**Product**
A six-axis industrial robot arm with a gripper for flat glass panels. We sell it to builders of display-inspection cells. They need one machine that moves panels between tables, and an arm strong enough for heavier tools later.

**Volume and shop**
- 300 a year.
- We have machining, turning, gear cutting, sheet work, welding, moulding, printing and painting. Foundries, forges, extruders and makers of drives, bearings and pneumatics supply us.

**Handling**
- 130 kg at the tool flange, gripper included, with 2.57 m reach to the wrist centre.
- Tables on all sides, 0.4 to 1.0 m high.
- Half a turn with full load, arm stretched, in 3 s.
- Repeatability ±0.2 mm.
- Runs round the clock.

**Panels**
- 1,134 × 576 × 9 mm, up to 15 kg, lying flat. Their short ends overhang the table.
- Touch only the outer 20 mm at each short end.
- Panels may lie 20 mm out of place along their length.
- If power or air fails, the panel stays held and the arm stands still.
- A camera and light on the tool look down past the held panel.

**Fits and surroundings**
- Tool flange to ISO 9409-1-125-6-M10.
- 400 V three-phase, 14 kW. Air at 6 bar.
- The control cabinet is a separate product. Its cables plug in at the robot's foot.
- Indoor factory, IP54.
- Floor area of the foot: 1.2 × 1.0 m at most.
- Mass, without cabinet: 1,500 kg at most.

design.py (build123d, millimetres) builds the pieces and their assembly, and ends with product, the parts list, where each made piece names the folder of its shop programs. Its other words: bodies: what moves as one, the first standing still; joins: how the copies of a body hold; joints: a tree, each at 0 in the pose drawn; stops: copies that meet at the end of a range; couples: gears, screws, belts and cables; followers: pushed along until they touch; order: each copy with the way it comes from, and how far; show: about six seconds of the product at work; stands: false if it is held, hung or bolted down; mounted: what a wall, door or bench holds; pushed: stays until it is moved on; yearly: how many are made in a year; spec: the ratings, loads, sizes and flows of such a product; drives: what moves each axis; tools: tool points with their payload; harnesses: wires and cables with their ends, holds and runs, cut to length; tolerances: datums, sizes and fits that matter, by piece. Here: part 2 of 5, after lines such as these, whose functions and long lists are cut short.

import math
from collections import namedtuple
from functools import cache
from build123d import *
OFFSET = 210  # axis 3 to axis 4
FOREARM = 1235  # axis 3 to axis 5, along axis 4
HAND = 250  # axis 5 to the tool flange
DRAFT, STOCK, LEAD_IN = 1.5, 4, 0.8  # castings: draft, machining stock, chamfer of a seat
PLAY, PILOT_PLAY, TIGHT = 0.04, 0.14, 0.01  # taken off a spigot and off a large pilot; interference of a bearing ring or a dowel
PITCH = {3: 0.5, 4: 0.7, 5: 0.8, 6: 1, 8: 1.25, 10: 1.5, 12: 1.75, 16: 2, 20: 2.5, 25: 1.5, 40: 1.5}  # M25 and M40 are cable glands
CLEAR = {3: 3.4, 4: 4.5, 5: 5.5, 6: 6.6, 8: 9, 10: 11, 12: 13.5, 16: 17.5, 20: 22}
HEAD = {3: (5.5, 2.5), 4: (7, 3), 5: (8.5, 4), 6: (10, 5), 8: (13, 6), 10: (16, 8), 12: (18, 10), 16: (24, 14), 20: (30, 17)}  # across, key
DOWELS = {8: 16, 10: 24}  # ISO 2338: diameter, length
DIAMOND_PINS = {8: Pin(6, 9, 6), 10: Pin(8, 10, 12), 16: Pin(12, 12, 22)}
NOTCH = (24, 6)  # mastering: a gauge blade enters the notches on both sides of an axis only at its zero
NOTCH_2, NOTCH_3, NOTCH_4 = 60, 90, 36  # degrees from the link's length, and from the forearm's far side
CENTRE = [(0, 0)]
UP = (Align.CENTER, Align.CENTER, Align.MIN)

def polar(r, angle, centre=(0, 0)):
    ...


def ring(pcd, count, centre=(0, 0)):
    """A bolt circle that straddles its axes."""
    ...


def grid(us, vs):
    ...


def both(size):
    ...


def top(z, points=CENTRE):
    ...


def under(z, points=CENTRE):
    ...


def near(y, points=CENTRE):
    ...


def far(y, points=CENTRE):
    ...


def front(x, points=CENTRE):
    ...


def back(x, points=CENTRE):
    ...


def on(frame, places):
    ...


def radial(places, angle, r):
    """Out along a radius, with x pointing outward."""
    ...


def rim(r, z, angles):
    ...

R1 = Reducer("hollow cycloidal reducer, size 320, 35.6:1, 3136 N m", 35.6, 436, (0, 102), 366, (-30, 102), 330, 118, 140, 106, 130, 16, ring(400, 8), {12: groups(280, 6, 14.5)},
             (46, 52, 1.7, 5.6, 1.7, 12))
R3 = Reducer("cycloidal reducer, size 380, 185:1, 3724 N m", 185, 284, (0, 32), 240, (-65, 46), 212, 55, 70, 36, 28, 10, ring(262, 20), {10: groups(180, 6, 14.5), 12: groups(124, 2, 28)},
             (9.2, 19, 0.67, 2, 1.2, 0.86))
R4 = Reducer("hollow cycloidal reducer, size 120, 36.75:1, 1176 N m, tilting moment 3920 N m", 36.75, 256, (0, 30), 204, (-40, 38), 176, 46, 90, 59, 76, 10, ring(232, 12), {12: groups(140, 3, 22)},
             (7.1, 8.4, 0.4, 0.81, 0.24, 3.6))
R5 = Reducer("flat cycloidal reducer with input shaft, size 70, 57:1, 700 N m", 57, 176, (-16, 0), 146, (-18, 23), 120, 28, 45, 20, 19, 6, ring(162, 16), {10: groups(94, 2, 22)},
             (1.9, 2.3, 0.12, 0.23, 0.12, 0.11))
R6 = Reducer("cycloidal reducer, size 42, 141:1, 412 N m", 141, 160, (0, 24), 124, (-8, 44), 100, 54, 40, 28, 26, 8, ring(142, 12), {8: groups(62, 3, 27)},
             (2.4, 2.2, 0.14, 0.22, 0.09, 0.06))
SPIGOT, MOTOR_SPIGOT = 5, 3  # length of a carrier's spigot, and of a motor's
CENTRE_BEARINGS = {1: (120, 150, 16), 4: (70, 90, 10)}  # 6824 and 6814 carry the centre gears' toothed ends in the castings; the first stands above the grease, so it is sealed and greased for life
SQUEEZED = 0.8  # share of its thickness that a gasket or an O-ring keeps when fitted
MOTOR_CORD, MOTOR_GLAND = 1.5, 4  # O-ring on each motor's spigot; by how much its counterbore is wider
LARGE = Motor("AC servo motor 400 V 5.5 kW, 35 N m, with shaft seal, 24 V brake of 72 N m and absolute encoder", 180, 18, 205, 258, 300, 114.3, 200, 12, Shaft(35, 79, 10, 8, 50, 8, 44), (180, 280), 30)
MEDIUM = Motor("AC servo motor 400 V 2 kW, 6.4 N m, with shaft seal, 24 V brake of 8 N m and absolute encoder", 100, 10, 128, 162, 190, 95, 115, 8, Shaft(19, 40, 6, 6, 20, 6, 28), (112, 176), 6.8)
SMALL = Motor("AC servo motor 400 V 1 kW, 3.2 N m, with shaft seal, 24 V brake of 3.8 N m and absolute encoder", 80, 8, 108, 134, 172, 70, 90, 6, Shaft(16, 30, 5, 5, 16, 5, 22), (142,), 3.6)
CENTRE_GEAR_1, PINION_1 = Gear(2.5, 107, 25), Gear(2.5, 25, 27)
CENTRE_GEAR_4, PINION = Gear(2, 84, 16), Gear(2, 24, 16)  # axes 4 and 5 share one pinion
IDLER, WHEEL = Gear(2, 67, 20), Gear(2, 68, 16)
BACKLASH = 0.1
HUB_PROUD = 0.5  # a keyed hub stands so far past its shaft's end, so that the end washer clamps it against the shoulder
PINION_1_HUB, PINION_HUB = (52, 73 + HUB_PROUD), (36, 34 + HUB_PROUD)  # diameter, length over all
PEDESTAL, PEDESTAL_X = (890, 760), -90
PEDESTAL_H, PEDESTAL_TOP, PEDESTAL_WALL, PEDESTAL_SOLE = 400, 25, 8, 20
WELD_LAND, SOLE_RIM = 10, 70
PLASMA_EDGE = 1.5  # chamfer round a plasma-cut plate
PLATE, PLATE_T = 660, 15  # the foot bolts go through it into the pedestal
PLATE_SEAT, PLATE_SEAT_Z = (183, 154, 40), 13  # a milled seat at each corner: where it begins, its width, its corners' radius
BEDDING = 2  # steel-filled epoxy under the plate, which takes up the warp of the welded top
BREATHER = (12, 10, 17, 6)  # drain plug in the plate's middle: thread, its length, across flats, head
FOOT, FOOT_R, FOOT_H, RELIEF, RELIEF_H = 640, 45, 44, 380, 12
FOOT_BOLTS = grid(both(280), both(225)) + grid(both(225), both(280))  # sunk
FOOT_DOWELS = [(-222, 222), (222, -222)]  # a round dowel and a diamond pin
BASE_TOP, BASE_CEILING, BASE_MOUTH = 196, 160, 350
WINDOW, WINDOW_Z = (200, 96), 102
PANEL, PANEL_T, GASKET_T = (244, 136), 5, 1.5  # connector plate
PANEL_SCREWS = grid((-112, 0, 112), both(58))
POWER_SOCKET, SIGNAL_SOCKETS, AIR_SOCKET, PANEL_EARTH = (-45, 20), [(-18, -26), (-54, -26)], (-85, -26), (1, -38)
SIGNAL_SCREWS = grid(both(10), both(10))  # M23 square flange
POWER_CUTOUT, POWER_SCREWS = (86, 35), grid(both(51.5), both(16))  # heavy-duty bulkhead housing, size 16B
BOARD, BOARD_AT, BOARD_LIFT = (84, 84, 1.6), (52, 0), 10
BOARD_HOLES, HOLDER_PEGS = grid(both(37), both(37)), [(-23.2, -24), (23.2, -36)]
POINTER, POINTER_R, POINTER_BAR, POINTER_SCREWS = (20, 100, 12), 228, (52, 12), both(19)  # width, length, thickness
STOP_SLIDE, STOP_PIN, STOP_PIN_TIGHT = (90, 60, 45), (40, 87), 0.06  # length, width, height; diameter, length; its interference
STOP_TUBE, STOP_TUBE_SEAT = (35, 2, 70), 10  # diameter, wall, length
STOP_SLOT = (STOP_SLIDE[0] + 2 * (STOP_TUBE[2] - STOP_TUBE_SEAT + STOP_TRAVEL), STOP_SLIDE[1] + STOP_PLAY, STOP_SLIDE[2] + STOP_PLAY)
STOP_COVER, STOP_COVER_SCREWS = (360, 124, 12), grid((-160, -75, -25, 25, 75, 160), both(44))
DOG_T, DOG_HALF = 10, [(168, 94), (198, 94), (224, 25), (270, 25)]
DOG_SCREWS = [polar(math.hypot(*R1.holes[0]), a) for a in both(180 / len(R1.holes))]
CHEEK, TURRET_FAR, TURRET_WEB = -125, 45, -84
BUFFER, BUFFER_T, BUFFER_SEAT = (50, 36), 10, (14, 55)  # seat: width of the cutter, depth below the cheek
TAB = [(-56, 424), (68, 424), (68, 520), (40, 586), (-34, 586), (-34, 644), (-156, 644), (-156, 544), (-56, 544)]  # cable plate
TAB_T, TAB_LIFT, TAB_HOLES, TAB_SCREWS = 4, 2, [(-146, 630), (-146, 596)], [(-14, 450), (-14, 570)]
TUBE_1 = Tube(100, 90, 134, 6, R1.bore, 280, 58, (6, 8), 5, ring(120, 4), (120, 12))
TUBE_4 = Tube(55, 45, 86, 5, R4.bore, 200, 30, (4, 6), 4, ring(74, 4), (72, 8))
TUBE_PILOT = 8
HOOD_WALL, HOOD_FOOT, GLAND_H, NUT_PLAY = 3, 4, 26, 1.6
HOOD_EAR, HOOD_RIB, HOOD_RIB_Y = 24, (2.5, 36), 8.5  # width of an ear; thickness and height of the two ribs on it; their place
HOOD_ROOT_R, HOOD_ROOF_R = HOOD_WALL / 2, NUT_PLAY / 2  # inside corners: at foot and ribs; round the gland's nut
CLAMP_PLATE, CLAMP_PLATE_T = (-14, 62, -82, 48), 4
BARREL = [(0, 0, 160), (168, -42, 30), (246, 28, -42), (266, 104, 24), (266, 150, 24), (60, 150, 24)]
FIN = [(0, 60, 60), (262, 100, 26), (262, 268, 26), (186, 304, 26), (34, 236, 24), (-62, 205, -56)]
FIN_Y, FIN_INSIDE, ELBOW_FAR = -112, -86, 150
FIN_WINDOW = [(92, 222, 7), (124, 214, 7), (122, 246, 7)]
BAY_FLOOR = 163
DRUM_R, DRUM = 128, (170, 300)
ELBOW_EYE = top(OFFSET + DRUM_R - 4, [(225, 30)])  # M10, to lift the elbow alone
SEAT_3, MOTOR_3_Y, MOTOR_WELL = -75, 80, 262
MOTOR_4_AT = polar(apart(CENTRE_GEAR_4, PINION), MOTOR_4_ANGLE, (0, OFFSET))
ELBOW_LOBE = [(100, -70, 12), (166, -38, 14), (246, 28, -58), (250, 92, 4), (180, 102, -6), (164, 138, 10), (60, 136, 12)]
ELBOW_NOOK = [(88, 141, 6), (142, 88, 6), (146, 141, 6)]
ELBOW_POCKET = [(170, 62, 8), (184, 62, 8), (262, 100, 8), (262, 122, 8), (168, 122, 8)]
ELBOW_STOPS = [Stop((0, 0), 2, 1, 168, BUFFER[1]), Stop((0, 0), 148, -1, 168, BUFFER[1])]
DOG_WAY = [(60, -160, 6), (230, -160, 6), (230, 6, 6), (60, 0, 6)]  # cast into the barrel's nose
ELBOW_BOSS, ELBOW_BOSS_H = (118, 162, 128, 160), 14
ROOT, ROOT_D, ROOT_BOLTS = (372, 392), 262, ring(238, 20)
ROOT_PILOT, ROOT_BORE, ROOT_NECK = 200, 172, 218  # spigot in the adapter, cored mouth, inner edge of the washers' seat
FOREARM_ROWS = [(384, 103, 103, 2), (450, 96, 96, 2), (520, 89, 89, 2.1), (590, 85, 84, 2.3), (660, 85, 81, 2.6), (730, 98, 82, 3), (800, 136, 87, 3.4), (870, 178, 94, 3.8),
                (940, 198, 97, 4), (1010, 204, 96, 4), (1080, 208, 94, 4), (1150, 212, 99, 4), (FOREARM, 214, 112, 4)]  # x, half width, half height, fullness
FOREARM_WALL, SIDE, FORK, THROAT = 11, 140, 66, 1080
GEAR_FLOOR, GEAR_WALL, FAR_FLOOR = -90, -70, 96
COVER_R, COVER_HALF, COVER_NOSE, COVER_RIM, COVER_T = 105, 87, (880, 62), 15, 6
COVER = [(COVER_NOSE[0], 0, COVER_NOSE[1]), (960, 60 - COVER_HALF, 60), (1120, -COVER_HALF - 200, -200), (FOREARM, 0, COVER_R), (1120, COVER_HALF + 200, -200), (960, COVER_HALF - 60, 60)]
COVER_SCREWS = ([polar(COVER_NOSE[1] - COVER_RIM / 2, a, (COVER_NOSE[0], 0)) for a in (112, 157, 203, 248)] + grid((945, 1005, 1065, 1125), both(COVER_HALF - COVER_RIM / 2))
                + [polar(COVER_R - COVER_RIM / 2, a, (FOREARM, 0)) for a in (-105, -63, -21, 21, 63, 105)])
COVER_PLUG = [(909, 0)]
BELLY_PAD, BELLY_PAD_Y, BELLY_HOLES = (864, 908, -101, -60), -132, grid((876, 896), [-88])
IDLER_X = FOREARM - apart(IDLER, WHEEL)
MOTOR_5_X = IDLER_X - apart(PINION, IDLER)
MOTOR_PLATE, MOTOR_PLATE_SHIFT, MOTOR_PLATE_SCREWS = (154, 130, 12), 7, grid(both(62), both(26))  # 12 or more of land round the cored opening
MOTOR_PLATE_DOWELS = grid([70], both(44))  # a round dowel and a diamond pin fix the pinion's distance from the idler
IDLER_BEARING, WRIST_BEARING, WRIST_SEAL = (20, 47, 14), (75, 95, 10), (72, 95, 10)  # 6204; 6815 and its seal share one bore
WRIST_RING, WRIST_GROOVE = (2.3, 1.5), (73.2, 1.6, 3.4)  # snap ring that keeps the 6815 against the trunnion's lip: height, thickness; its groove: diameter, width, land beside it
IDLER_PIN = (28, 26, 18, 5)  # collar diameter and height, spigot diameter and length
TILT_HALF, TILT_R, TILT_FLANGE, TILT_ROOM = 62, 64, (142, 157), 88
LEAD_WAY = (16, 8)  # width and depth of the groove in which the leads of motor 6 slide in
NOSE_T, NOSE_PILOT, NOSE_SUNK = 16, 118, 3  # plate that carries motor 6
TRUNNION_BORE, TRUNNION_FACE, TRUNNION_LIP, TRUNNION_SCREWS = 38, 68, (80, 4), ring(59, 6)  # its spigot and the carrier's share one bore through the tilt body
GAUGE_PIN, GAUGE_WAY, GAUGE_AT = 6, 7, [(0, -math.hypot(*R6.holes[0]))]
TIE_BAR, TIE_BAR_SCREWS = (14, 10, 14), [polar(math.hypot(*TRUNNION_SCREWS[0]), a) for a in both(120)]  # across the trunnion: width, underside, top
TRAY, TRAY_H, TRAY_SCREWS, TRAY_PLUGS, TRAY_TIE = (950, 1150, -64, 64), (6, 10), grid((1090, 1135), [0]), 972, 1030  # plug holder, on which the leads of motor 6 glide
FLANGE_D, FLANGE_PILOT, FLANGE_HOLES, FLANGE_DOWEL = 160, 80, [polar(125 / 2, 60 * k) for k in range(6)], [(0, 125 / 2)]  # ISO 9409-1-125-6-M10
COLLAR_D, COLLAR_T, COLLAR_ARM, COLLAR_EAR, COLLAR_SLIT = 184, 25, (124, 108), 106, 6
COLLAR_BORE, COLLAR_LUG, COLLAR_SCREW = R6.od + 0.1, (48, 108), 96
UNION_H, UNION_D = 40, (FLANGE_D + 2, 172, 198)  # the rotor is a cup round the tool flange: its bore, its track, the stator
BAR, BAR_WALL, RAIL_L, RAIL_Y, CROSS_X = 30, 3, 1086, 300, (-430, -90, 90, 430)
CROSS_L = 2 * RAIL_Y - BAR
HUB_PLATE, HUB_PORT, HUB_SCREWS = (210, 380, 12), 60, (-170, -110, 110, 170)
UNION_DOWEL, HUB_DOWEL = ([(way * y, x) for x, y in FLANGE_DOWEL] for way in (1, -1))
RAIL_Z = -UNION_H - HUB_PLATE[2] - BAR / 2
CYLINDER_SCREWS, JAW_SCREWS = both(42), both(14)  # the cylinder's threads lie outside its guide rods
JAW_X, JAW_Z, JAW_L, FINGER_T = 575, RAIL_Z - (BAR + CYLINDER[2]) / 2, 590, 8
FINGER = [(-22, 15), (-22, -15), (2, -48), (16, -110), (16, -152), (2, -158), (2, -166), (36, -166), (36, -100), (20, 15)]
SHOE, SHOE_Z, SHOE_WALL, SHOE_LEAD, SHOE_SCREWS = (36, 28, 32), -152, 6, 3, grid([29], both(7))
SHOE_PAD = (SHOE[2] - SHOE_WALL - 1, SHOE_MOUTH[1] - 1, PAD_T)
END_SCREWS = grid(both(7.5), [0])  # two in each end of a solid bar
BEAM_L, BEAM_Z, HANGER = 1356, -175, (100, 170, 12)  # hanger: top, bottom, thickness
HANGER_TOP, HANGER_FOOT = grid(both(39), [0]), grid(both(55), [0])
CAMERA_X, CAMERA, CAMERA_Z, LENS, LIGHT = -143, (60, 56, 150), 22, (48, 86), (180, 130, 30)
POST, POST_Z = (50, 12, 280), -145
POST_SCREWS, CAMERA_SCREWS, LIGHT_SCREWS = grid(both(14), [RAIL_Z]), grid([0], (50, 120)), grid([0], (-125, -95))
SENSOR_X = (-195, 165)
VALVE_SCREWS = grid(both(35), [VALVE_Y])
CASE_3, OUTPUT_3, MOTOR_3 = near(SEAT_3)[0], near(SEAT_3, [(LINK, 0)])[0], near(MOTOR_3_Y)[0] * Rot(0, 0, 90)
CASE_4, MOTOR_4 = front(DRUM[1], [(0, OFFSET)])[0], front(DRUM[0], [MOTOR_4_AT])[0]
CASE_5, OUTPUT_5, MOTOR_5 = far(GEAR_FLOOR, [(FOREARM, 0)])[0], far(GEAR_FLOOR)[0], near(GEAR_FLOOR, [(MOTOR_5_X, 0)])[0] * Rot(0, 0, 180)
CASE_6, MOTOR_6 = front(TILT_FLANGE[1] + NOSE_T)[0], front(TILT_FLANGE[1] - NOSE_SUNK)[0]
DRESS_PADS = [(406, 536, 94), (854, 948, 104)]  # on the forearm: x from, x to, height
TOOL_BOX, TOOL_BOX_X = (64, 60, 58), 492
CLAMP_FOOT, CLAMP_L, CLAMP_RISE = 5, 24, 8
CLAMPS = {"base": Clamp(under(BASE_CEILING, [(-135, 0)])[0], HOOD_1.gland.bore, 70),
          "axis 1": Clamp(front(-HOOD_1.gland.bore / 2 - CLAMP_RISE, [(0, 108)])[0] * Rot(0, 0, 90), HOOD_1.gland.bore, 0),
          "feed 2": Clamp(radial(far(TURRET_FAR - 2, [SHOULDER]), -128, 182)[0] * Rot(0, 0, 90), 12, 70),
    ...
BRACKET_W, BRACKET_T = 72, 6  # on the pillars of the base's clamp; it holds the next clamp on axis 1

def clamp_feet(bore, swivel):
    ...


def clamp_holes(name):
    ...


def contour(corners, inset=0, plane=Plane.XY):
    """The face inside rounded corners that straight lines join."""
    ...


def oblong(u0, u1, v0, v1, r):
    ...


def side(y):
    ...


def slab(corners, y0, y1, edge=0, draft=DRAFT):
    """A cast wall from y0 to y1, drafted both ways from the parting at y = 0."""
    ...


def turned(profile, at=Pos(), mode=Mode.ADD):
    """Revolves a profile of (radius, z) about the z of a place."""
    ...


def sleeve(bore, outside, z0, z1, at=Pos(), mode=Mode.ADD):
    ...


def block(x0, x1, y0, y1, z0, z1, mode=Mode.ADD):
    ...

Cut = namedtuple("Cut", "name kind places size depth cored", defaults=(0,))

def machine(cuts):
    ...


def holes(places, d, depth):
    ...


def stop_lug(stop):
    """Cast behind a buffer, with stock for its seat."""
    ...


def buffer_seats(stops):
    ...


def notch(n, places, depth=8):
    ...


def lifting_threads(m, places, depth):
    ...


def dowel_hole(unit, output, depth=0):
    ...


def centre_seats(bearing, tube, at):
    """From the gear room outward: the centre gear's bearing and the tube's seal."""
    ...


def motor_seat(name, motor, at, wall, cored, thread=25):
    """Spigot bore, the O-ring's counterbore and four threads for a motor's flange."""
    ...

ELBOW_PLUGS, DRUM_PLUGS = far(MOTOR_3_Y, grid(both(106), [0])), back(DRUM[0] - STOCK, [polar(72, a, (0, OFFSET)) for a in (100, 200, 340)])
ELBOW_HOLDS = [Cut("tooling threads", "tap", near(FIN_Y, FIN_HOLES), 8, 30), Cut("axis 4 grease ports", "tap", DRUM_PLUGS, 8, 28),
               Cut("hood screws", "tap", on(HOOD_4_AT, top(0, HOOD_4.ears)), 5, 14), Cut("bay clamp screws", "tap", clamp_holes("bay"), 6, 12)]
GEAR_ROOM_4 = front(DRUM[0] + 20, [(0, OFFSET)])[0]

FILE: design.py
ELBOW_CUTS = [buffer_seats(ELBOW_STOPS),
              Cut("axis 3 recess", "seat", near(CHEEK), R3.od + 3, SEAT_3 - CHEEK, R3.pilot - 2 * STOCK),
              Cut("axis 3 pilot", "seat", [CASE_3], R3.pilot, 22, R3.pilot - 2 * STOCK),
              Cut("axis 3 case screws", "tap", on(CASE_3, top(0, R3.holes)), R3.screw, 26),
              notch(3, radial(near(CHEEK), 90 + NOTCH_3, 150)),
              Cut("clamp seats", "sink", clamp_holes("elbow"), 16, 4),
              Cut("clamp screws", "tap", clamp_holes("elbow"), 6, 12),
              Cut("motor 3 face", "spot", far(MOTOR_3_Y), MOTOR_WELL - 20, 6, 104),
              *motor_seat("motor 3", LARGE, MOTOR_3, 10, 104),
              Cut("axis 4 face", "face", [CASE_4 * Pos(20, 0, 0)], (320, 270), 6),
              Cut("axis 4 pilot", "seat", [CASE_4], R4.pilot, 42, R4.pilot - 2 * STOCK),
              Cut("axis 4 case screws", "tap", on(CASE_4, top(0, R4.holes)), R4.screw, 23),
              *centre_seats(CENTRE_BEARINGS[4], TUBE_4, GEAR_ROOM_4),
              notch(4, radial([CASE_4], NOTCH_4, 148)),
              Cut("motor 4 face", "spot", on(MOTOR_4, under(0)), 138, 6, 60),
              *motor_seat("motor 4", MEDIUM, MOTOR_4, 6, 60),
              *lifting_threads(10, ELBOW_EYE, 18),
              Cut("axis 3 grease ports", "tap", ELBOW_PLUGS, 10, 40)]


@cache
def elbow_skin():
    """Parted at y = 0, drawn along y."""
    with BuildPart() as skin:
        extrude(contour([(0, OFFSET, DRUM_R), (*MOTOR_4_AT, 70)], plane=Plane.YZ.offset(DRUM[0] - 20)), DRUM[1] - DRUM[0] + 40)
        add(slab(oblong(DRUM[0] - 10, DRUM[1] + 5.9, 0, 400, 10), -200, 200), mode=Mode.INTERSECT)
        add(slab(BARREL, CHEEK, ELBOW_FAR, 8))
        add(slab(FIN, FIN_Y, 0, 8))
        with BuildPart(mode=Mode.SUBTRACT):
            loft([contour(DOG_WAY, inset, side(y)) for y, inset in ((CHEEK - 6, -5), (CHEEK + BUFFER_SEAT[1], -3))])
            turned([(0, 0), (BARREL[0][2] + 2, 0), (BARREL[0][2] - 2, 150), (0, 150)], near(0)[0], Mode.SUBTRACT)
        add([stop_lug(stop) for stop in ELBOW_STOPS])
        extrude(contour(oblong(*ELBOW_BOSS, 6), plane=side(CHEEK)), ELBOW_BOSS_H, taper=5)
        loft([contour(ELBOW_POCKET, inset, side(y)) for y, inset in ((CHEEK - 6, 0), (-78, 3))], mode=Mode.SUBTRACT)
    return skin.part


@cache
def elbow_cores():
    """Room of the axis 3 drive; gear room of axis 4 with the cable bay behind it."""
    with BuildPart() as drive_room:
        r, wall, well = R3.pilot / 2, SEAT_3 - MOTOR_3_Y, MOTOR_WELL / 2
        turned([(0, 110), (R3.od / 2 - 7, 110), (R3.od / 2 - 3, STOCK), (r - STOCK, STOCK), (r - STOCK, -18), (r + 2, -21), (r + 2, -36), (r + 18, -44), (r + 18, wall + 46), (r + 8, wall + 36),
                (52, wall + 36), (52, wall - STOCK), (well - 4, wall - STOCK), (well, wall - 10), (well, wall - 70), (well - 3, wall - 130), (0, wall - 130)], CASE_3)
        with BuildPart():  # lobes that lighten the web
            for corners, y0, y1 in ((ELBOW_LOBE, -52, MOTOR_3_Y - 36), (ELBOW_LOBE, MOTOR_3_Y + 6, ELBOW_FAR - 16), (ELBOW_NOOK, FIN_INSIDE, -40),
                                    (oblong(140, 258, 84, 152, 8), 98, ELBOW_FAR - 17)):
                extrude(contour(corners, plane=side(y0)), y0 - y1)
            sleeve(0, R3.od, -34, 0, CASE_3, Mode.SUBTRACT)
    with BuildPart() as gear_room:
        r, way, wall = R4.pilot / 2 - STOCK, TUBE_4.od / 2 + 4, DRUM[0] - DRUM[1]
        turned([(0, 70), (r, 64), (r, wall + 20), (way, wall + 20), (way, wall - 20), (0, wall - 20)], CASE_4)
        turned([(0, -20), (30, -20), (30, 26), (52, 26), (52, 92), (0, 92)], MOTOR_4)
        extrude(contour(oblong(-40, DRUM[0] - STOCK, BAY_FLOOR, 380, 4), plane=side(FIN_INSIDE)), FIN_INSIDE - 190)
        extrude(contour(FIN_WINDOW, plane=side(FIN_INSIDE)), FIN_INSIDE - FIN_Y)
    return drive_room.part, gear_room.part


def make_elbow_housing():
    with BuildPart() as housing:
        add(elbow_skin())
        for core in elbow_cores():
            add(core, mode=Mode.SUBTRACT)
        machine(ELBOW_HOLDS + ELBOW_CUTS)
    return housing.part


# ---------------------------------------------------------------- forearm
WRIST_AT = [(FOREARM, 0)]
GEAR_ROOM_VENT = top(104, [(FOREARM, (GEAR_FLOOR - SIDE) / 2)])  # the grease that goes in at the cover comes out here
ROOT_DOWEL = [(0, -math.hypot(*ROOT_BOLTS[0]))]
TOOL_BOX_SCREWS = top(DRESS_PADS[0][2], grid([TOOL_BOX_X], both(TOOL_BOX[1] / 2 + 10)))
FOREARM_CUTS = [Cut("near cover face", "face", near(-SIDE, [(1070, 0)]), (580, 240), 6),
                Cut("axis 5 pilot", "seat", near(GEAR_FLOOR, WRIST_AT), R5.pilot, 25, R5.pilot - 2 * STOCK),
                Cut("axis 5 case screws", "tap", on(CASE_5, under(0, R5.holes)), R5.screw, 16),
                Cut("idler pin seat", "seat", near(GEAR_FLOOR, [(IDLER_X, 0)]), IDLER_PIN[2], IDLER_PIN[3] + 0.5),
                Cut("idler screw", "tap", near(GEAR_FLOOR + IDLER_PIN[3], [(IDLER_X, 0)]), 8, 22),
                Cut("motor plate screws", "tap", on(MOTOR_5, top(0, MOTOR_PLATE_SCREWS)), 6, 15),
                Cut("motor plate dowel", "ream", on(MOTOR_5, top(0, MOTOR_PLATE_DOWELS[:1])), 8, DOWELS[8] / 2 + 2),
                Cut("motor plate pin", "ream", on(MOTOR_5, top(0, MOTOR_PLATE_DOWELS[1:])), DIAMOND_PINS[8].shank, DIAMOND_PINS[8].length + 1),
                Cut("near cover screws", "tap", near(-SIDE, COVER_SCREWS), 5, 12),
                Cut("belly pad threads", "tap", near(BELLY_PAD_Y, BELLY_HOLES), 5, 10),
                Cut("clamp screws", "tap", [at * Pos(0, 0, GEAR_FLOOR - GEAR_WALL) * Rot(180, 0, 0) for at in clamp_holes("forearm")], 6, 23),
                Cut("far cover face", "face", far(SIDE, [(1070, 0)]), (580, 240), 6),
                Cut("bearing bore", "seat", far(FAR_FLOOR, WRIST_AT), WRIST_BEARING[1], FAR_FLOOR - FORK + 1, WRIST_BEARING[1] - 2 * STOCK),
                Cut("plug holder screws", "tap", far(FAR_FLOOR, TRAY_SCREWS), 6, 17),
                Cut("far cover screws", "tap", far(SIDE, COVER_SCREWS), 5, 12),
                Cut("tool box seat", "spot", top(DRESS_PADS[0][2], [(TOOL_BOX_X, 0)]), 102, 4),
                Cut("dress clamp seats", "sink", clamp_holes("dress root") + clamp_holes("dress middle"), 16, 4),
                Cut("dress screws", "tap", clamp_holes("dress root") + TOOL_BOX_SCREWS, 6, 14),
                Cut("middle clamp screws", "tap", clamp_holes("dress middle"), 6, 11.5),
                Cut("tool line port", "seat", top(DRESS_PADS[0][2], [(TOOL_BOX_X, 0)]), 40, 24),
                Cut("grease outlet seat", "sink", GEAR_ROOM_VENT, 16, 8),
                Cut("grease outlet", "tap", GEAR_ROOM_VENT, 8, 17),
                notch(5, radial(top(116, WRIST_AT), 90, FORK + 4), 14)]
ROOT_FACES = [Cut("spigot end", "spot", back(ROOT[0] - SPIGOT), ROOT_D + 2, 6), Cut("root face", "back face", back(ROOT[0]), ROOT_D + 2, SPIGOT, ROOT_PILOT - PILOT_PLAY),
              Cut("root screw seats", "back face", front(ROOT[1]), ROOT_D + 2, 6, ROOT_NECK)]
ROOT_HOLES = [Cut("root screws", "drill", back(ROOT[0], ROOT_BOLTS), CLEAR[8], 27), Cut("root dowel", "ream", back(ROOT[0], ROOT_DOWEL), 10, 21)]


def forearm_loft(rows, wall=0):
    """Each section has two halves, which fall away from the parting by the draft."""
    sections, slope = [], math.tan(math.radians(DRAFT))
    for x, half_y, half_z, n in rows:
        points = []
        for k in range(17):
            c, s = polar(1, 180 * k / 16 - 90)
            r = (abs(c) ** n + abs(s) ** n) ** (-1 / n)
            y = (half_y - wall) * r * c
            points.append((y, (half_z - wall - slope * y) * r * s))
        run = points[1][0]
        sections.append(Wire([Edge.make_spline([Vector(x, way * y, z) for y, z in points], [Vector(0, way * turn * run, slope * run) for turn in (1, -1)],
                                               parameters=list(range(17)), scale=False) for way in (1, -1)]))
    return Solid.make_loft(sections)


@cache
def forearm_skin():
    """Parted at y = 0, drawn along y."""
    _, half_y, half_z, n = FOREARM_ROWS[-1]
    with BuildPart() as nose:  # all that lies beyond the fork's round end
        block(FOREARM, FOREARM + 200, -SIDE - 10, SIDE + 10, -200, 200)
        with BuildSketch(Pos(FOREARM, 0, 0)):
            with BuildLine():
                ThreePointArc((COVER_R + 2, -SIDE - 10), (half_z + 3, 0), (COVER_R + 2, SIDE + 10))
                Polyline((COVER_R + 2, SIDE + 10), (0, SIDE + 10), (0, -SIDE - 10), (COVER_R + 2, -SIDE - 10))
            make_face()
        revolve(axis=Axis((FOREARM, 0, 0), (0, 1, 0)), mode=Mode.SUBTRACT)
    with BuildPart() as skin:
        add(forearm_loft(FOREARM_ROWS + [(FOREARM + step, half_y, half_z + 3, n) for step in (65, 130)]))
        block(0, 1500, -SIDE - STOCK, SIDE + STOCK, -200, 200, Mode.INTERSECT)
        add(nose.part, mode=Mode.SUBTRACT)
        with BuildPart():
            sleeve(0, ROOT_D, -15, 30, front(ROOT[0])[0])
            add(slab(oblong(ROOT[0] - SPIGOT - 5.9, ROOT[1] + 5, -150, 150, 5), -140, 140), mode=Mode.INTERSECT)
        for x0, x1, z in DRESS_PADS:
            add(slab(oblong(x0, x1, 40, z + 3, 6), -56, 56))
        add(slab(oblong(*BELLY_PAD, 6), BELLY_PAD_Y, -BELLY_PAD_Y))
    return skin.part


@cache
def forearm_core():
    """The bore, the fork's gap and the rooms under both covers"""
    with BuildPart() as core:
        add(forearm_loft(FOREARM_ROWS, FOREARM_WALL))
        block(ROOT[1] + 6, THROAT - 14, FOREARM_WALL - SIDE, SIDE - 20, -200, 200, Mode.INTERSECT)
        block(818, THROAT, -SIDE, GEAR_WALL, -200, 200, Mode.SUBTRACT)
        turned([(0, -90), (ROOT_BORE / 2, -84), (ROOT_BORE / 2, 30), (0, 30)], front(ROOT[0])[0])
        extrude(contour(COVER, COVER_RIM + 3, side(GEAR_FLOOR - 3)), 90)
        extrude(contour(COVER, COVER_RIM, side(FAR_FLOOR)), -90)
        extrude(contour(oblong(MOTOR_5_X - 53, MOTOR_5_X + 53, -53, 53, 8), plane=side(GEAR_WALL + 5)), 40)
        extrude(contour(oblong(MOTOR_5_X - 68, MOTOR_5_X, -15, 15, 6), plane=side(GEAR_WALL + 5)), 40)  # lets the motor's sockets pass
        extrude(contour(oblong(THROAT, FOREARM + 160, -FORK, FORK, 8)), 150, both=True)
        sleeve(0, R5.pilot - 2 * STOCK, 0, 110, near(0, WRIST_AT)[0])
        sleeve(0, WRIST_SEAL[1] - 2 * STOCK, 0, 110, far(0, WRIST_AT)[0])
    return core.part


def make_forearm():
    with BuildPart() as forearm:
        add(forearm_skin())
        add(forearm_core(), mode=Mode.SUBTRACT)
        extrude(contour(COVER, COVER_RIM, side(GEAR_FLOOR)), 60, mode=Mode.SUBTRACT)  # gear room
        machine(FOREARM_CUTS + ROOT_FACES + ROOT_HOLES)
        chamfer(forearm.edges().group_by(Axis.X)[0].sort_by(SortBy.LENGTH)[-1], LEAD_IN)
    return forearm.part


# ---------------------------------------------------------------- tilt body: x along axis 6 from axis 5
TILT_CUTS = [Cut("reducer face", "spot", near(-TILT_HALF), 2 * TILT_R + 8, 6),
             Cut("carrier screws", "tap", on(OUTPUT_5, under(R5.out_z, R5.out_holes[10])), 10, 21),
             dowel_hole(R5, OUTPUT_5),
             Cut("trunnion face", "spot", far(TILT_HALF), 2 * TILT_R + 8, 6, TRUNNION_BORE),
             Cut("cross bore", "seat", near(-TILT_HALF) + far(TILT_HALF), R5.spigot, TILT_HALF - TILT_ROOM / 2 + 1),
             Cut("trunnion screws", "tap", far(TILT_HALF, TRUNNION_SCREWS), 6, 15),
             notch(5, radial(far(TILT_HALF), -90, TILT_R + 2)),
             Cut("front face", "face", front(TILT_FLANGE[1]), (170, 170), 12),
             Cut("nose pilot", "seat", front(TILT_FLANGE[1]), NOSE_PILOT, 4, TILT_ROOM - 2),
             Cut("axis 6 mastering hole", "ream", front(TILT_FLANGE[1], GAUGE_AT), GAUGE_PIN, 20),
             Cut("axis 6 case screws", "tap", front(TILT_FLANGE[1], R6.holes), R6.screw, 23)]


@cache
def tilt_skin():
    """Parted at y = 0, drawn along y."""
    with BuildPart() as skin:
        add(slab([(0, 0, TILT_R + 2), (133, 22 - TILT_R, 22), (133, TILT_R - 22, 22)], 2 - TILT_HALF, TILT_HALF - 2, 18))
        for at in near(0) + far(0):
            turned([(0, 0), (TILT_R - 1, 0), (TILT_R - 3, TILT_HALF + 3), (0, TILT_HALF + 3)], at)
        turned([(0, -22), (60, -22), (R6.od / 2, TILT_FLANGE[0] - TILT_FLANGE[1] + 1), (R6.od / 2, 3), (0, 8)], front(TILT_FLANGE[1])[0])
    return skin.part


@cache
def tilt_core():
    """Room of motor 6 and the way for its leads"""
    with BuildPart() as core:
        with BuildSketch(Plane.YZ.offset(-24)):
            RectangleRounded(TILT_ROOM, TILT_ROOM, 14)
        extrude(amount=253)
        with BuildSketch(Plane.YZ):
            with Locations((TILT_ROOM / 2, 0)):
                RectangleRounded(2 * LEAD_WAY[1], LEAD_WAY[0], 4)
        extrude(amount=229)
        turned([(0, 0), (TRUNNION_BORE / 2, 0), (TRUNNION_BORE / 2, TILT_HALF), (TRUNNION_BORE / 2 - 2, 105), (0, 105)], far(0)[0])
    return core.part


def make_tilt_body():
    with BuildPart() as body:
        add(tilt_skin())
        add(tilt_core(), mode=Mode.SUBTRACT)
        machine(TILT_CUTS)
    return body.part


# ---------------------------------------------------------------- turned pieces and gears
# Steps outside and inside, each as (diameter, the z at which it ends), from z = 0; a groove inside or outside, as (diameter, width, the z at which it begins).
# cone: the number of an outside step that tapers from the diameter before it, to lead a seal's lip.
Round = namedtuple("Round", "outside inside cuts groove cone outer_groove", defaults=((), None, None, None))
EDGE = 0.5


def through(name, m, z, points, depth):
    return Cut(name, "drill", top(z, points), CLEAR[m], depth + 1)


def tapped(name, m, z, points, depth):
    return Cut(name, "tap", top(z, points), m, depth + 2.5 * PITCH[m])


def cable_tube(tube):
    """Flange, pilot in the carrier's bore, body, lead-in."""
    steps = [(tube.flange, tube.thick), (tube.pilot - PLAY, tube.thick + TUBE_PILOT), (tube.od, tube.length - tube.cone[1]), (tube.od - tube.cone[0], tube.length)]
    return Round(steps, [(tube.bore, tube.length)], [Cut("screws", "drill", under(0, tube.holes), CLEAR[tube.screw], tube.thick + 1)], cone=3)


ADAPTER_T = ROOT[0] - DRUM[1] - R4.out_z
ADAPTER_SEAT, FLANGE_WEB = 16, 9
FLANGE_T = HAND - TILT_FLANGE[1] - NOSE_T - R6.out_z
TRUNNION_L = FAR_FLOOR - TILT_HALF + SPIGOT + TRUNNION_LIP[1]
TRUNNION_SEAT_Z = TRUNNION_L - TRUNNION_LIP[1] - WRIST_BEARING[2]  # where its bearing begins
TRUNNION_GROOVE_Z = TRUNNION_SEAT_Z - WRIST_GROOVE[1]
NOSE_L = NOSE_SUNK + NOSE_T
NOSE_PLUGS = rim((R6.od - 1) / 2, NOSE_L / 2, (-60, 120))  # inlet and outlet of axis 6
PIN_L = IDLER_PIN[3] + IDLER_PIN[1] + IDLER_BEARING[2]
PIN_END = PIN_L - 0.3  # short of the bearing's face, so that the washer clamps the ring
WHEEL_SHOULDER_Z = 19  # on the input shaft of axis 5
WHEEL_HUB = (32, MEDIUM.shaft.length - WHEEL_SHOULDER_Z + HUB_PROUD)
IDLER_LIP, CIRCLIP = 2, (49.5, 1.85)  # the idler's bearing lies between a lip and a circlip, whose groove is that of DIN 472
ADAPTER_WEB = ADAPTER_T - SPIGOT - 0.5
ADAPTER = Round([(ROOT_D, ADAPTER_T)], [(R4.spigot, ADAPTER_WEB), (ROOT_PILOT, ADAPTER_T)],
                [through("carrier screws", 12, ADAPTER_WEB, R4.out_holes[12], ADAPTER_WEB),
                 Cut("carrier screw seats", "sink", top(ADAPTER_SEAT, R4.out_holes[12]), 20, 16), tapped("forearm screws", 8, ADAPTER_T, ROOT_BOLTS, ADAPTER_T),
                 dowel_hole(R4, Pos(0, 0, -R4.out_z), ADAPTER_WEB + 1), Cut("forearm dowel", "ream", top(ADAPTER_T, ROOT_DOWEL), 10, 12), notch(4, radial(top(ADAPTER_T), NOTCH_4, ROOT_D / 2 + 11), 16)])
TRUNNION = Round([(R5.spigot - PLAY, SPIGOT), (TRUNNION_FACE, SPIGOT + 1), (WRIST_SEAL[0], SPIGOT + 6), (WRIST_SEAL[0], TRUNNION_GROOVE_Z - WRIST_GROOVE[2]),
                  (WRIST_BEARING[0] + TIGHT, TRUNNION_L - TRUNNION_LIP[1]), (TRUNNION_LIP[0], TRUNNION_L)], [(TRUNNION_BORE, TRUNNION_L)],
                 [through("screws", 6, TRUNNION_L, TRUNNION_SCREWS, TRUNNION_L), Cut("tie bar screws", "tap", top(TRUNNION_L, TIE_BAR_SCREWS), 5, 13)],
                 cone=2, outer_groove=(*WRIST_GROOVE[:2], TRUNNION_GROOVE_Z))

NOSE = Round([(NOSE_PILOT - PILOT_PLAY, NOSE_SUNK), (R6.od - 1, NOSE_L)], [(SMALL.spigot + MOTOR_GLAND, SQUEEZED * MOTOR_CORD), (SMALL.spigot, NOSE_L + R6.case[0] - 0.5), (R6.pilot, NOSE_L)],
             [through("case screws", R6.screw, NOSE_L, R6.holes, NOSE_T), Cut("motor screws", "tap", under(0, ring(SMALL.pcd, 4)), SMALL.screw, 13),
              Cut("grease ways", "drill", NOSE_PLUGS, 5, 46), Cut("grease ports", "tap", NOSE_PLUGS, 6, 9), Cut("way for the gauge pin", "drill", top(NOSE_L, GAUGE_AT), GAUGE_WAY, NOSE_T + 1)])
TOOL_FLANGE = Round([(FLANGE_D, FLANGE_T)], [(R6.spigot, FLANGE_WEB), (FLANGE_PILOT, FLANGE_T)],
                    [Cut("carrier screws", "drill", under(0, R6.out_holes[8]), CLEAR[8], FLANGE_WEB + 1), tapped("tool screws", 10, FLANGE_T, FLANGE_HOLES, FLANGE_T), Cut("dowel", "ream", top(FLANGE_T, FLANGE_DOWEL), 10, 12),
                     dowel_hole(R6, Pos(0, 0, -R6.out_z)), Cut("axis 6 mastering hole", "ream", under(0, GAUGE_AT), GAUGE_PIN, 10)])
PIN = Round([(IDLER_PIN[2] - PLAY, IDLER_PIN[3]), (IDLER_PIN[0], PIN_L - IDLER_BEARING[2]), (IDLER_BEARING[0] + TIGHT, PIN_END)], [(CLEAR[8], PIN_END)])
PINION_1_BLANK = Round([(PINION_1_HUB[0], PINION_1_HUB[1] - PINION_1.width), (PINION_1.module * (PINION_1.teeth + 2), PINION_1_HUB[1])], [(LARGE.shaft.d, PINION_1_HUB[1])])
PINION_BLANK = Round([(PINION_HUB[0], PINION_HUB[1] - PINION.width), (PINION.module * (PINION.teeth + 2), PINION_HUB[1])], [(MEDIUM.shaft.d, PINION_HUB[1])])
WHEEL_BLANK = Round([(WHEEL_HUB[0], WHEEL_HUB[1] - WHEEL.width), (WHEEL.module * (WHEEL.teeth + 2), WHEEL_HUB[1])], [(MEDIUM.shaft.d, WHEEL_HUB[1])])
IDLER_BLANK = Round([(IDLER.module * (IDLER.teeth + 2), IDLER.width)], [(IDLER_BEARING[1] - 4, IDLER_LIP), (IDLER_BEARING[1] - TIGHT, IDLER.width)], groove=(*CIRCLIP, IDLER_LIP + IDLER_BEARING[2]))


def flank(steps, way, cone=None):
    """Points (radius, z) along steps, with each edge chamfered; way is 1 outside and -1 inside."""
    r = steps[0][0] / 2
    points = [(r - way * EDGE, 0), (r, EDGE)]
    for k, ((d, z), (following, _)) in enumerate(zip(steps, steps[1:])):
        a, b = d / 2, following / 2
        if cone in (k, k + 1):
            points.append((a, z))
        else:
            points += [(a, z), (b - way * EDGE, z), (b, z + EDGE)] if way * (b - a) > 0 else [(a, z - EDGE), (a - way * EDGE, z), (b, z)]
    r, z = steps[-1][0] / 2, steps[-1][1]
    return points + ([(r, z)] if cone == len(steps) - 1 else [(r, z - EDGE), (r - way * EDGE, z)])


def round_piece(sizes):
    with BuildPart() as piece:
        with BuildSketch(Plane.XZ):
            Polygon(*flank(sizes.outside, 1, sizes.cone), *flank(sizes.inside, -1)[::-1], align=None)
        revolve(axis=Axis.Z)
        if sizes.outer_groove:
            d, width, z = sizes.outer_groove
            sleeve(d, max(sizes.outside)[0], z, z + width, mode=Mode.SUBTRACT)
        machine(sizes.cuts)
    return piece.part


def teeth(gear, z):
    """Outline of a spur gear with 20 degree involute teeth, one of them on +x."""
    pitch = gear.module * gear.teeth / 2
    base, root, tip = pitch * math.cos(math.radians(20)), pitch - 1.25 * gear.module, pitch + gear.module
    unwound = lambda r: math.tan(math.acos(base / r)) - math.acos(base / r)
    half = lambda r: math.degrees((math.pi * gear.module / 2 - BACKLASH) / (2 * pitch) + unwound(pitch) - unwound(max(r, base)))
    low, step = max(base, root), 360 / gear.teeth
    radii = (low, (low + tip) / 2, tip)
    edges = []
    for k in range(gear.teeth):
        at = lambda r, way, tooth=k: (*polar(r, tooth * step + way * half(r)), z)
        edges += [Edge.make_three_point_arc(*(at(r, way) for r in radii)) for way in (-1, 1)]
        edges += [Edge.make_line(at(tip, -1), at(tip, 1)), Edge.make_line(at(root, 1), at(root, -1, k + 1))]
        edges += [Edge.make_line(at(root, way), at(low, way)) for way in (-1, 1) if low > root]
    return Face(Wire(edges))


def key_top(shaft):
    return shaft.d / 2 + 0.4 * shaft.key_h


def keyway(shaft, z0, z1):
    block(0, key_top(shaft) + 0.2, -shaft.key_w / 2, shaft.key_w / 2, z0, z1, Mode.SUBTRACT)  # DIN 6885


def spur_gear(gear, blank, shaft=None):
    length = blank.outside[-1][1]
    with BuildPart() as wheel:
        extrude(teeth(gear, length - gear.width), gear.width, dir=(0, 0, 1))
        if length > gear.width:
            turned([(0, 0), *flank(blank.outside, 1)[:3], (0, length - gear.width)])
        turned([(0, 0), *flank(blank.inside, -1), (0, length)], mode=Mode.SUBTRACT)
        if shaft:
            keyway(shaft, 0, length)
        if blank.groove:
            d, width, z = blank.groove
            sleeve(0, d, z, z + width, mode=Mode.SUBTRACT)
    return wheel.part


def make_axis_1_pinion():
    return spur_gear(PINION_1, PINION_1_BLANK, LARGE.shaft)


def make_wrist_pinion():
    return spur_gear(PINION, PINION_BLANK, MEDIUM.shaft)


def make_idler_gear():
    return spur_gear(IDLER, IDLER_BLANK)


def make_axis_5_wheel():
    return spur_gear(WHEEL, WHEEL_BLANK, MEDIUM.shaft)


def make_axis_1_tube():
    return round_piece(cable_tube(TUBE_1))


def make_axis_4_tube():
    return round_piece(cable_tube(TUBE_4))


def make_forearm_adapter():
    return round_piece(ADAPTER)


def make_idler_pin():
    return round_piece(PIN)


def make_stop_pin():
    with BuildPart() as pin:
        Cylinder((STOP_PIN[0] + STOP_PIN_TIGHT) / 2, STOP_PIN[1], align=UP)
        chamfer(pin.edges().filter_by(GeomType.CIRCLE), LEAD_IN)
    return pin.part


def make_trunnion():
    return round_piece(TRUNNION)


def make_wrist_nose():
    return round_piece(NOSE)


def make_tool_flange():
    return round_piece(TOOL_FLANGE)


# ---------------------------------------------------------------- pieces cut from sheet and plate
WALL_H = PEDESTAL_H - PEDESTAL_TOP - PEDESTAL_SOLE
WALLS = (PEDESTAL[0] - 2 * WELD_LAND, PEDESTAL[1] - 2 * (WELD_LAND + PEDESTAL_WALL))
ANCHORS = grid((-PEDESTAL[0] / 2, 0, PEDESTAL[0] / 2), both((PEDESTAL[1] + SOLE_RIM) / 2 - 5))
HANGER_H = -UNION_H - HUB_PLATE[2] - BEAM_Z - BAR / 2
COVER_GASKET = 1
FOAM_T = 15  # closed-cell foam; the foot squeezes its seal by a third


def moved(points, by):
    return [(x + by[0], y + by[1]) for x, y in points]


PEDESTAL_CUTS = [tapped("foot bolts", 20, PEDESTAL_TOP, moved(FOOT_BOLTS, (-PEDESTAL_X, 0)), PEDESTAL_TOP)]
PEDESTAL_HOLDS = [Cut("tooling holes", "drill", PEDESTAL_CUTS[0].places, CLEAR[6], PEDESTAL_TOP + 1)]  # opened out for the foot bolts after welding
SOLE_HOLDS = [through("tooling holes", 6, PEDESTAL_SOLE, grid(*(both(size / 2 - 45) for size in PEDESTAL)), PEDESTAL_SOLE)]  # inside the walls
PLATE_CUTS = [Cut("dowel", "ream", top(PLATE_SEAT_Z, FOOT_DOWELS[:1]), 16, PLATE_SEAT_Z + 1), Cut("diamond pin", "ream", top(PLATE_SEAT_Z, FOOT_DOWELS[1:]), DIAMOND_PINS[16].shank, PLATE_SEAT_Z + 1),
              tapped("drain", BREATHER[0], PLATE_T, CENTRE, PLATE_T)]
PLATE_HOLDS = [through("tooling holes", 6, PLATE_T, grid(both(280), both(160)) + grid(both(160), both(280)), PLATE_T)]  # under the foot
STOP_COVER_CUTS = [Cut("screws", "countersink", top(STOP_COVER[2], STOP_COVER_SCREWS), 12, STOP_COVER[2] + 1)]
POINTER_CUTS = [Cut("screws", "drill", far(0, grid(POINTER_SCREWS, [POINTER[2] / 2])), CLEAR[5], POINTER_BAR[1] + 1)]
BRACKET_AT = CLAMPS["base"].seat * Pos(0, 0, CLAMPS["base"].pillar)
BRACKET_CUTS = [Cut("clamp screws", "tap", on(BRACKET_AT.inverse(), clamp_holes("axis 1")), 6, BRACKET_T + 2.5)]
BRACKET_L, BRACKET_H = BRACKET_CUTS[0].places[0].position.X, CLAMP_L / 2 - BRACKET_CUTS[0].places[0].position.Z
PANEL_CUTS = [tapped("power socket", 4, PANEL_T, moved(POWER_SCREWS, POWER_SOCKET), PANEL_T), *[tapped("signal socket", 3, PANEL_T, moved(SIGNAL_SCREWS, at), PANEL_T) for at in SIGNAL_SOCKETS],
              Cut("earth stud", "drill", top(PANEL_T, [PANEL_EARTH]), 6, PANEL_T + 1), Cut("standoffs", "drill", top(PANEL_T, moved(BOARD_HOLES, BOARD_AT)), 4.2, PANEL_T + 1)]
TAB_AT = near(CHEEK - TAB_LIFT)[0]
MOTOR_PLATE_CUTS = [*motor_seat("motor 5", MEDIUM, Pos(), MOTOR_PLATE[2] + 0.5, MEDIUM.spigot - 3, MOTOR_PLATE[2] + 3),
                    Cut("screws", "drill", under(0, MOTOR_PLATE_SCREWS), CLEAR[6], MOTOR_PLATE[2] + 1), Cut("dowel", "ream", under(0, MOTOR_PLATE_DOWELS[:1]), 8, MOTOR_PLATE[2] + 1),
                    Cut("diamond pin", "ream", under(0, MOTOR_PLATE_DOWELS[1:]), 8, DIAMOND_PINS[8].hole)]
COVER_CUTS = [tapped("grease port", 6, COVER_T, COVER_PLUG, COVER_T), Cut("screws", "countersink", top(COVER_T, COVER_SCREWS), 5, COVER_T + 1)]
HUB_CUTS = [through("flange screws", 10, HUB_PLATE[2], [(y, x) for x, y in FLANGE_HOLES], HUB_PLATE[2]), through("cross bar screws", 8, HUB_PLATE[2], grid(CROSS_X[1:3], HUB_SCREWS), HUB_PLATE[2]),
            tapped("valve screws", 5, HUB_PLATE[2], VALVE_SCREWS, HUB_PLATE[2]), Cut("hanger screws", "countersink", top(HUB_PLATE[2], HANGER_TOP), 6, HUB_PLATE[2] + 1),
            Cut("pilot", "seat", top(HUB_PLATE[2]), HUB_PORT, HUB_PLATE[2] + 0.5, HUB_PORT - 4), Cut("dowel", "ream", top(HUB_PLATE[2], HUB_DOWEL), DIAMOND_PINS[10].shank, HUB_PLATE[2] + 1)]
FINGER_CUTS = [tapped("shoe screws", 5, FINGER_T, moved(SHOE_SCREWS, (0, SHOE_Z)), FINGER_T)]
HANGER_CUTS = [Cut("threads", "tap", far(HANGER_H, moved(HANGER_TOP, (0, HANGER[2] / 2))) + near(0, moved(HANGER_FOOT, (0, HANGER[2] / 2))), 6, 17)]
COLLAR_CUTS = [Cut("torque stay", "tap", top(COLLAR_T, [(COLLAR_EAR, 0)]), 6, COLLAR_T + 3), Cut("clamp screws", "tap", on(CASE_6.inverse(), clamp_holes("dress end")), 6, 14),
               Cut("pinch screw", "drill", back(-COLLAR_LUG[0] / 2, [(COLLAR_SCREW, COLLAR_T / 2)]), CLEAR[8], COLLAR_LUG[0] / 2 - 1),
               Cut("pinch thread", "tap", front(COLLAR_LUG[0] / 2, [(COLLAR_SCREW, COLLAR_T / 2)]), 8, COLLAR_LUG[0] / 2)]


def flat(outline, thickness, cuts=()):
    with BuildPart() as plate:
        extrude(outline, thickness, dir=(0, 0, 1))
        machine(cuts)
    return plate.part


def chamfered_plate(outline, thickness, cuts=()):
    with BuildPart() as plate:
        extrude(outline, thickness, dir=(0, 0, 1))
        chamfer([edge for face in plate.faces().filter_by(Plane.XY) for edge in face.outer_wire().edges()], PLASMA_EDGE)
        machine(cuts)
    return plate.part


def pierce(points, d):
    with Locations(*points):
        Circle(d / 2, mode=Mode.SUBTRACT)


def pedestal_top_blank():
    with BuildSketch() as blank:
        RectangleRounded(*PEDESTAL, 12)
        pierce([(-PEDESTAL_X, 0)], BASE_MOUTH)
    return blank.sketch


def pedestal_sole_blank():
    with BuildSketch() as blank:
        RectangleRounded(*(size + 2 * SOLE_RIM for size in PEDESTAL), 30)
        RectangleRounded(*(size - 2 * SOLE_RIM for size in PEDESTAL), 30, mode=Mode.SUBTRACT)
        pierce(ANCHORS, 30)
    return blank.sketch


def plain_blank(length, width):
    with BuildSketch() as blank:
        Rectangle(length, width)
    return blank.sketch


def mounting_plate_blank():
    with BuildSketch() as blank:
        RectangleRounded(PLATE, PLATE, FOOT_R)
        pierce(FOOT_BOLTS, CLEAR[20])
    return blank.sketch


def connector_plate_blank():
    with BuildSketch() as blank:
        RectangleRounded(*PANEL, 6)
        pierce(PANEL_SCREWS, CLEAR[6])
        pierce(SIGNAL_SOCKETS, 20)
        pierce([AIR_SOCKET], 12.5)
        with Locations(POWER_SOCKET):
            RectangleRounded(*POWER_CUTOUT, 2, mode=Mode.SUBTRACT)
    return blank.sketch


def connector_gasket_blank():
    with BuildSketch() as blank:
        RectangleRounded(*PANEL, 6)
        RectangleRounded(*WINDOW, 8, mode=Mode.SUBTRACT)
        pierce(PANEL_SCREWS, CLEAR[6])
    return blank.sketch


def foot_seal_blank():
    with BuildSketch() as blank:
        Circle(BASE_MOUTH / 2 + 75)
        pierce(CENTRE, BASE_MOUTH + 10)
    return blank.sketch


def stop_dog_blank():
    with BuildSketch() as blank:
        Polygon(*[(x, -y) for x, y in DOG_HALF], *DOG_HALF[::-1], align=None)
        fillet(blank.vertices(), 6)
        pierce(DOG_SCREWS, R1.screw + 0.5)
    return blank.sketch


def stop_cover_blank():
    with BuildSketch() as blank:
        RectangleRounded(*STOP_COVER[:2], 12)
        SlotCenterToCenter(STOP_SLOT[0] - STOP_SLIDE[0], STOP_PIN[0] + 2, mode=Mode.SUBTRACT)
    return blank.sketch


def zero_pointer_blank():
    with BuildSketch() as blank:
        for size in (POINTER_BAR, POINTER[:2]):
            Rectangle(*size, align=(Align.CENTER, Align.MAX))
        fillet(blank.vertices(), 2)
        with Locations((0, -POINTER[1])):
            SlotCenterToCenter(*NOTCH, rotation=90, mode=Mode.SUBTRACT)
    return blank.sketch


def clamp_plate_blank():
    with BuildSketch() as blank:
        add(contour(oblong(*CLAMP_PLATE, 6)))
        pierce(clamp_feet(CLAMPS["shoulder"].bore, None), CLEAR[6])
    return blank.sketch


def cable_plate_blank():
    with BuildSketch() as blank:
        Polygon(*TAB, align=None)
        fillet(blank.vertices(), 5)
        pierce(TAB_HOLES + TAB_SCREWS, CLEAR[8])
        pierce([(at.position.X, at.position.Z) for at in clamp_holes("tab")], CLEAR[6])
    return blank.sketch


def motor_plate_blank():
    with BuildSketch() as blank:
        with Locations((MOTOR_PLATE_SHIFT, 0)):
            RectangleRounded(*MOTOR_PLATE[:2], 20)
        pierce(CENTRE, MOTOR_PLATE_CUTS[0].cored)
    return blank.sketch


def cover_gasket_blank():
    with BuildSketch() as blank:
        add(contour(COVER))
        add(contour(COVER, COVER_RIM), mode=Mode.SUBTRACT)
        pierce(COVER_SCREWS, CLEAR[5])
    return blank.sketch


def hose_collar_blank():
    with BuildSketch() as blank:
        Circle(COLLAR_D / 2)
        Rectangle(*COLLAR_ARM, align=(Align.MAX, Align.CENTER))
        Rectangle(*COLLAR_LUG, align=(Align.CENTER, Align.MIN))
        Rectangle(COLLAR_EAR + 12, 28, align=(Align.MIN, Align.CENTER))
        fillet(blank.vertices(), 3)
        Circle(R6.od / 2 - 3, mode=Mode.SUBTRACT)
    return blank.sketch


def hub_plate_blank():
    with BuildSketch() as blank:
        RectangleRounded(*HUB_PLATE[:2], 8)
        pierce(CENTRE, HUB_PORT - 4)
    return blank.sketch


def hanger_blank():
    with BuildSketch() as blank:
        Polygon((-HANGER[1] / 2, 0), (HANGER[1] / 2, 0), (HANGER[0] / 2, HANGER_H), (-HANGER[0] / 2, HANGER_H), align=None)
        fillet(blank.vertices(), 2)
    return blank.sketch


def finger_blank():
    with BuildSketch() as blank:
        Polygon(*FINGER, align=None)
        fillet([v for v in blank.vertices() if -140 < v.Y < -20], 60)
        fillet([v for v in blank.vertices() if v.Y < -140 or v.Y > -20], 3)
        pierce(END_SCREWS, CLEAR[6])
    return blank.sketch


def make_pedestal_top():
    return chamfered_plate(pedestal_top_blank(), PEDESTAL_TOP, PEDESTAL_CUTS)


def make_pedestal_sole():
    return chamfered_plate(pedestal_sole_blank(), PEDESTAL_SOLE, SOLE_HOLDS)


def make_pedestal_side():
    return flat(plain_blank(WALLS[0], WALL_H), PEDESTAL_WALL)


def make_pedestal_end():
    return flat(plain_blank(WALLS[1], WALL_H), PEDESTAL_WALL)


def make_mounting_plate():
    start, width, corner = PLATE_SEAT
    with BuildPart() as plate:
        add(chamfered_plate(mounting_plate_blank(), PLATE_T))
        with BuildSketch(Plane.XY.offset(PLATE_SEAT_Z)):
            with GridLocations(PLATE, 2 * start + width, 2, 2):
                RectangleRounded(PLATE - 2 * start, width, corner)
        extrude(amount=PLATE_T, mode=Mode.SUBTRACT)
        machine(PLATE_HOLDS + PLATE_CUTS)
    return plate.part


def make_plate_bedding():
    with BuildSketch() as bed:
        add(mounting_plate_blank())
        pierce(CENTRE, BASE_MOUTH)
    return flat(bed.sketch, BEDDING)


def make_connector_plate():
    return flat(connector_plate_blank(), PANEL_T, PANEL_CUTS)


def make_connector_gasket():
    return flat(connector_gasket_blank(), GASKET_T)


def make_foot_seal():
    return flat(foot_seal_blank(), FOAM_T)


def make_stop_dog():
    return flat(stop_dog_blank(), DOG_T)


def make_stop_cover():
    return flat(stop_cover_blank(), STOP_COVER[2], STOP_COVER_CUTS)


def make_zero_pointer():
    return flat(zero_pointer_blank(), POINTER[2], POINTER_CUTS)


def make_clamp_bracket():
    with BuildPart() as bracket:
        with BuildSketch(Plane.XZ) as section:
            inner = BRACKET_L - BRACKET_T
            Polygon((-CLAMP_L / 2, 0), (inner, 0), (inner, -BRACKET_H), (BRACKET_L, -BRACKET_H), (BRACKET_L, BRACKET_T), (-CLAMP_L / 2, BRACKET_T), align=None)
            for corner, r in (((inner, 0), BRACKET_T), ((BRACKET_L, BRACKET_T), 2 * BRACKET_T)):
                fillet(section.vertices().sort_by_distance(corner)[0], r)
        extrude(amount=BRACKET_W / 2, both=True)
        holes(top(BRACKET_T, clamp_feet(CLAMPS["base"].bore, None)), CLEAR[6], BRACKET_T)
        machine(BRACKET_CUTS)
    return bracket.part


def make_clamp_plate():
    return flat(clamp_plate_blank(), CLAMP_PLATE_T)


def make_cable_plate():
    return flat(cable_plate_blank(), TAB_T)


def make_buffer_pad():
    return flat(plain_blank(*BUFFER), BUFFER_T)


def make_motor_plate():
    return flat(motor_plate_blank(), MOTOR_PLATE[2], MOTOR_PLATE_CUTS)


def make_forearm_cover():
    return flat(contour(COVER), COVER_T, COVER_CUTS)


def make_cover_gasket():
    return flat(cover_gasket_blank(), COVER_GASKET)


def make_hose_collar():
    with BuildPart() as collar:
        extrude(hose_collar_blank(), COLLAR_T)
        Hole(COLLAR_BORE / 2)
        block(-COLLAR_SLIT / 2, COLLAR_SLIT / 2, 0, COLLAR_LUG[1], 0, COLLAR_T, Mode.SUBTRACT)
        machine(COLLAR_CUTS)
    return collar.part


def make_hub_plate():
    return flat(hub_plate_blank(), HUB_PLATE[2], HUB_CUTS)


def make_hanger():
    return flat(hanger_blank(), HANGER[2], HANGER_CUTS)


def make_finger():
    return flat(finger_blank(), FINGER_T, FINGER_CUTS)


def make_shoe_pad():
    return flat(plain_blank(*SHOE_PAD[:2]), SHOE_PAD[2])


def make_encoder_board():
    with BuildPart() as board:
        Box(*BOARD, align=UP)
        holes(top(BOARD[2], BOARD_HOLES), 3.2, BOARD[2])
        holes(top(BOARD[2], HOLDER_PEGS), 2.6, BOARD[2])
    return board.part


# ---------------------------------------------------------------- pieces sawn from bar, each along x about its middle
Bar = namedtuple("Bar", "length width height wall cuts")


def bar_ends(length, m, points):
    return Cut("end threads", "tap", front(length / 2, points) + back(-length / 2, points), m, 2.5 * m)


def in_tube(name, m, places):
    """The heads pass the first wall and clamp only the second, so that the tube isn't crushed."""
    return [Cut(name, "drill", places, CLEAR[m], BAR + 1), Cut(f"way in for {name}", "drill", places, HEAD[m][0] + 1, BAR_WALL + 1)]


RAIL_SCREWS = [(x + aside, 0) for x in CROSS_X for aside, _ in END_SCREWS]
RAIL = Bar(RAIL_L, BAR, BAR, BAR_WALL, [*in_tube("cross bar screws", 6, near(-BAR / 2, RAIL_SCREWS)), *in_tube("post screws", 6, far(BAR / 2, moved(POST_SCREWS, (CAMERA_X, -RAIL_Z)))),
                                        *in_tube("sensor screws", 5, top(BAR / 2, grid(SENSOR_X, both(6))))])
CROSS_BAR = Bar(CROSS_L, BAR, BAR, 0, [bar_ends(CROSS_L, 6, END_SCREWS), Cut("hub screws", "tap", top(BAR / 2, grid(HUB_SCREWS, [0])), 8, 20), through("cylinder screws", 8, BAR / 2, grid(CYLINDER_SCREWS, [0]), BAR)])
JAW_BAR = Bar(JAW_L, BAR, BAR, 0, [bar_ends(JAW_L, 6, END_SCREWS), Cut("yoke screws", "drill", near(-BAR / 2, grid(JAW_SCREWS, [0])), CLEAR[6], BAR + 1)])
POST_AT = Plane((0, 0, POST_Z + POST[2] / 2), (0, 0, 1), (0, -1, 0)).location
CAMERA_POST = Bar(POST[2], POST[0], POST[1], 0, [Cut("rail screws", "tap", on(POST_AT.inverse(), near(-POST[1] / 2, POST_SCREWS)), 6, POST[1] + 3),
                                                 Cut("camera and light screws", "drill", on(POST_AT.inverse(), near(-POST[1] / 2, CAMERA_SCREWS + LIGHT_SCREWS)), CLEAR[5], POST[1] + 1)])


def sawn(bar):
    with BuildPart() as piece:
        with BuildSketch(Plane.YZ):
            Rectangle(bar.width, bar.height)
            if bar.wall:
                Rectangle(bar.width - 2 * bar.wall, bar.height - 2 * bar.wall, mode=Mode.SUBTRACT)
        extrude(amount=bar.length / 2, both=True)
        machine(bar.cuts)
    return piece.part


def make_rail():
    return sawn(RAIL)


def make_cross_bar():
    return sawn(CROSS_BAR)


def make_jaw_bar():
    return sawn(JAW_BAR)


BEAM = Bar(BEAM_L, BAR, BAR, BAR_WALL, in_tube("hanger screws", 6, under(-BAR / 2, HANGER_FOOT)))


def make_guard_beam():
    return sawn(BEAM)


def make_camera_post():
    return sawn(CAMERA_POST)


TUBE_SEATS = front(STOP_SLIDE[0] / 2) + back(-STOP_SLIDE[0] / 2)
SLIDE = Bar(*STOP_SLIDE, 0, [Cut("pin bore", "seat", top(STOP_SLIDE[2] / 2), STOP_PIN[0], STOP_SLIDE[2] + 0.5), Cut("tube seats", "seat", TUBE_SEATS, STOP_TUBE[0] + 0.2, STOP_TUBE_SEAT)])


def make_stop_slide():
    return sawn(SLIDE)


def make_stop_buffer():
    d, wall, length = STOP_TUBE
    return make_ring(d - 2 * wall, d, length)


# ---------------------------------------------------------------- moulded hoods
def hood_body(hood, wall):
    """Its inside, grown by a wall: a skirt round the tube, a cone, and a hexagonal neck that keeps the gland's nut from turning."""
    mouth, flats, roof = hood.tube.od / 2 + 4 + wall, (hood.gland.across + NUT_PLAY) / 2 + wall, hood.length - HOOD_WALL + wall
    with BuildPart() as body:
        with BuildSketch(Plane.XY.offset(roof)) as neck:
            RegularPolygon(flats, 6, major_radius=False)
            fillet(neck.vertices(), 1 + wall)
        extrude(amount=-roof, taper=-1)
        fillet(body.edges().group_by(Axis.Z)[-1], HOOD_ROOF_R + wall)
        turned([(0, 0), (mouth, 0), (mouth - 0.7, HOOD_RIB[1] + 4), (flats - 1, hood.length - 30), (0, hood.length - 30)])
    return body.part


def hood_hollow(hood):
    hole = hood.gland.m / 2 + 0.2
    with BuildPart() as hollow:
        add(hood_body(hood, 0))
        turned([(0, hood.length - HOOD_WALL), (hole + 0.1, hood.length - HOOD_WALL), (hole, hood.length), (0, hood.length)])
    return hollow.part


def inside_corners(shape):
    corners = []
    for edge in shape.edges():
        a, *b = [face.normal_at(edge @ 0.5) for face in shape.faces() if edge in face.edges()]
        if b and a.get_angle(b[0]) > 20 and shape.solid().is_inside(edge @ 0.5 + (a - b[0]).normalized() / 10):
            corners.append(edge)
    return corners
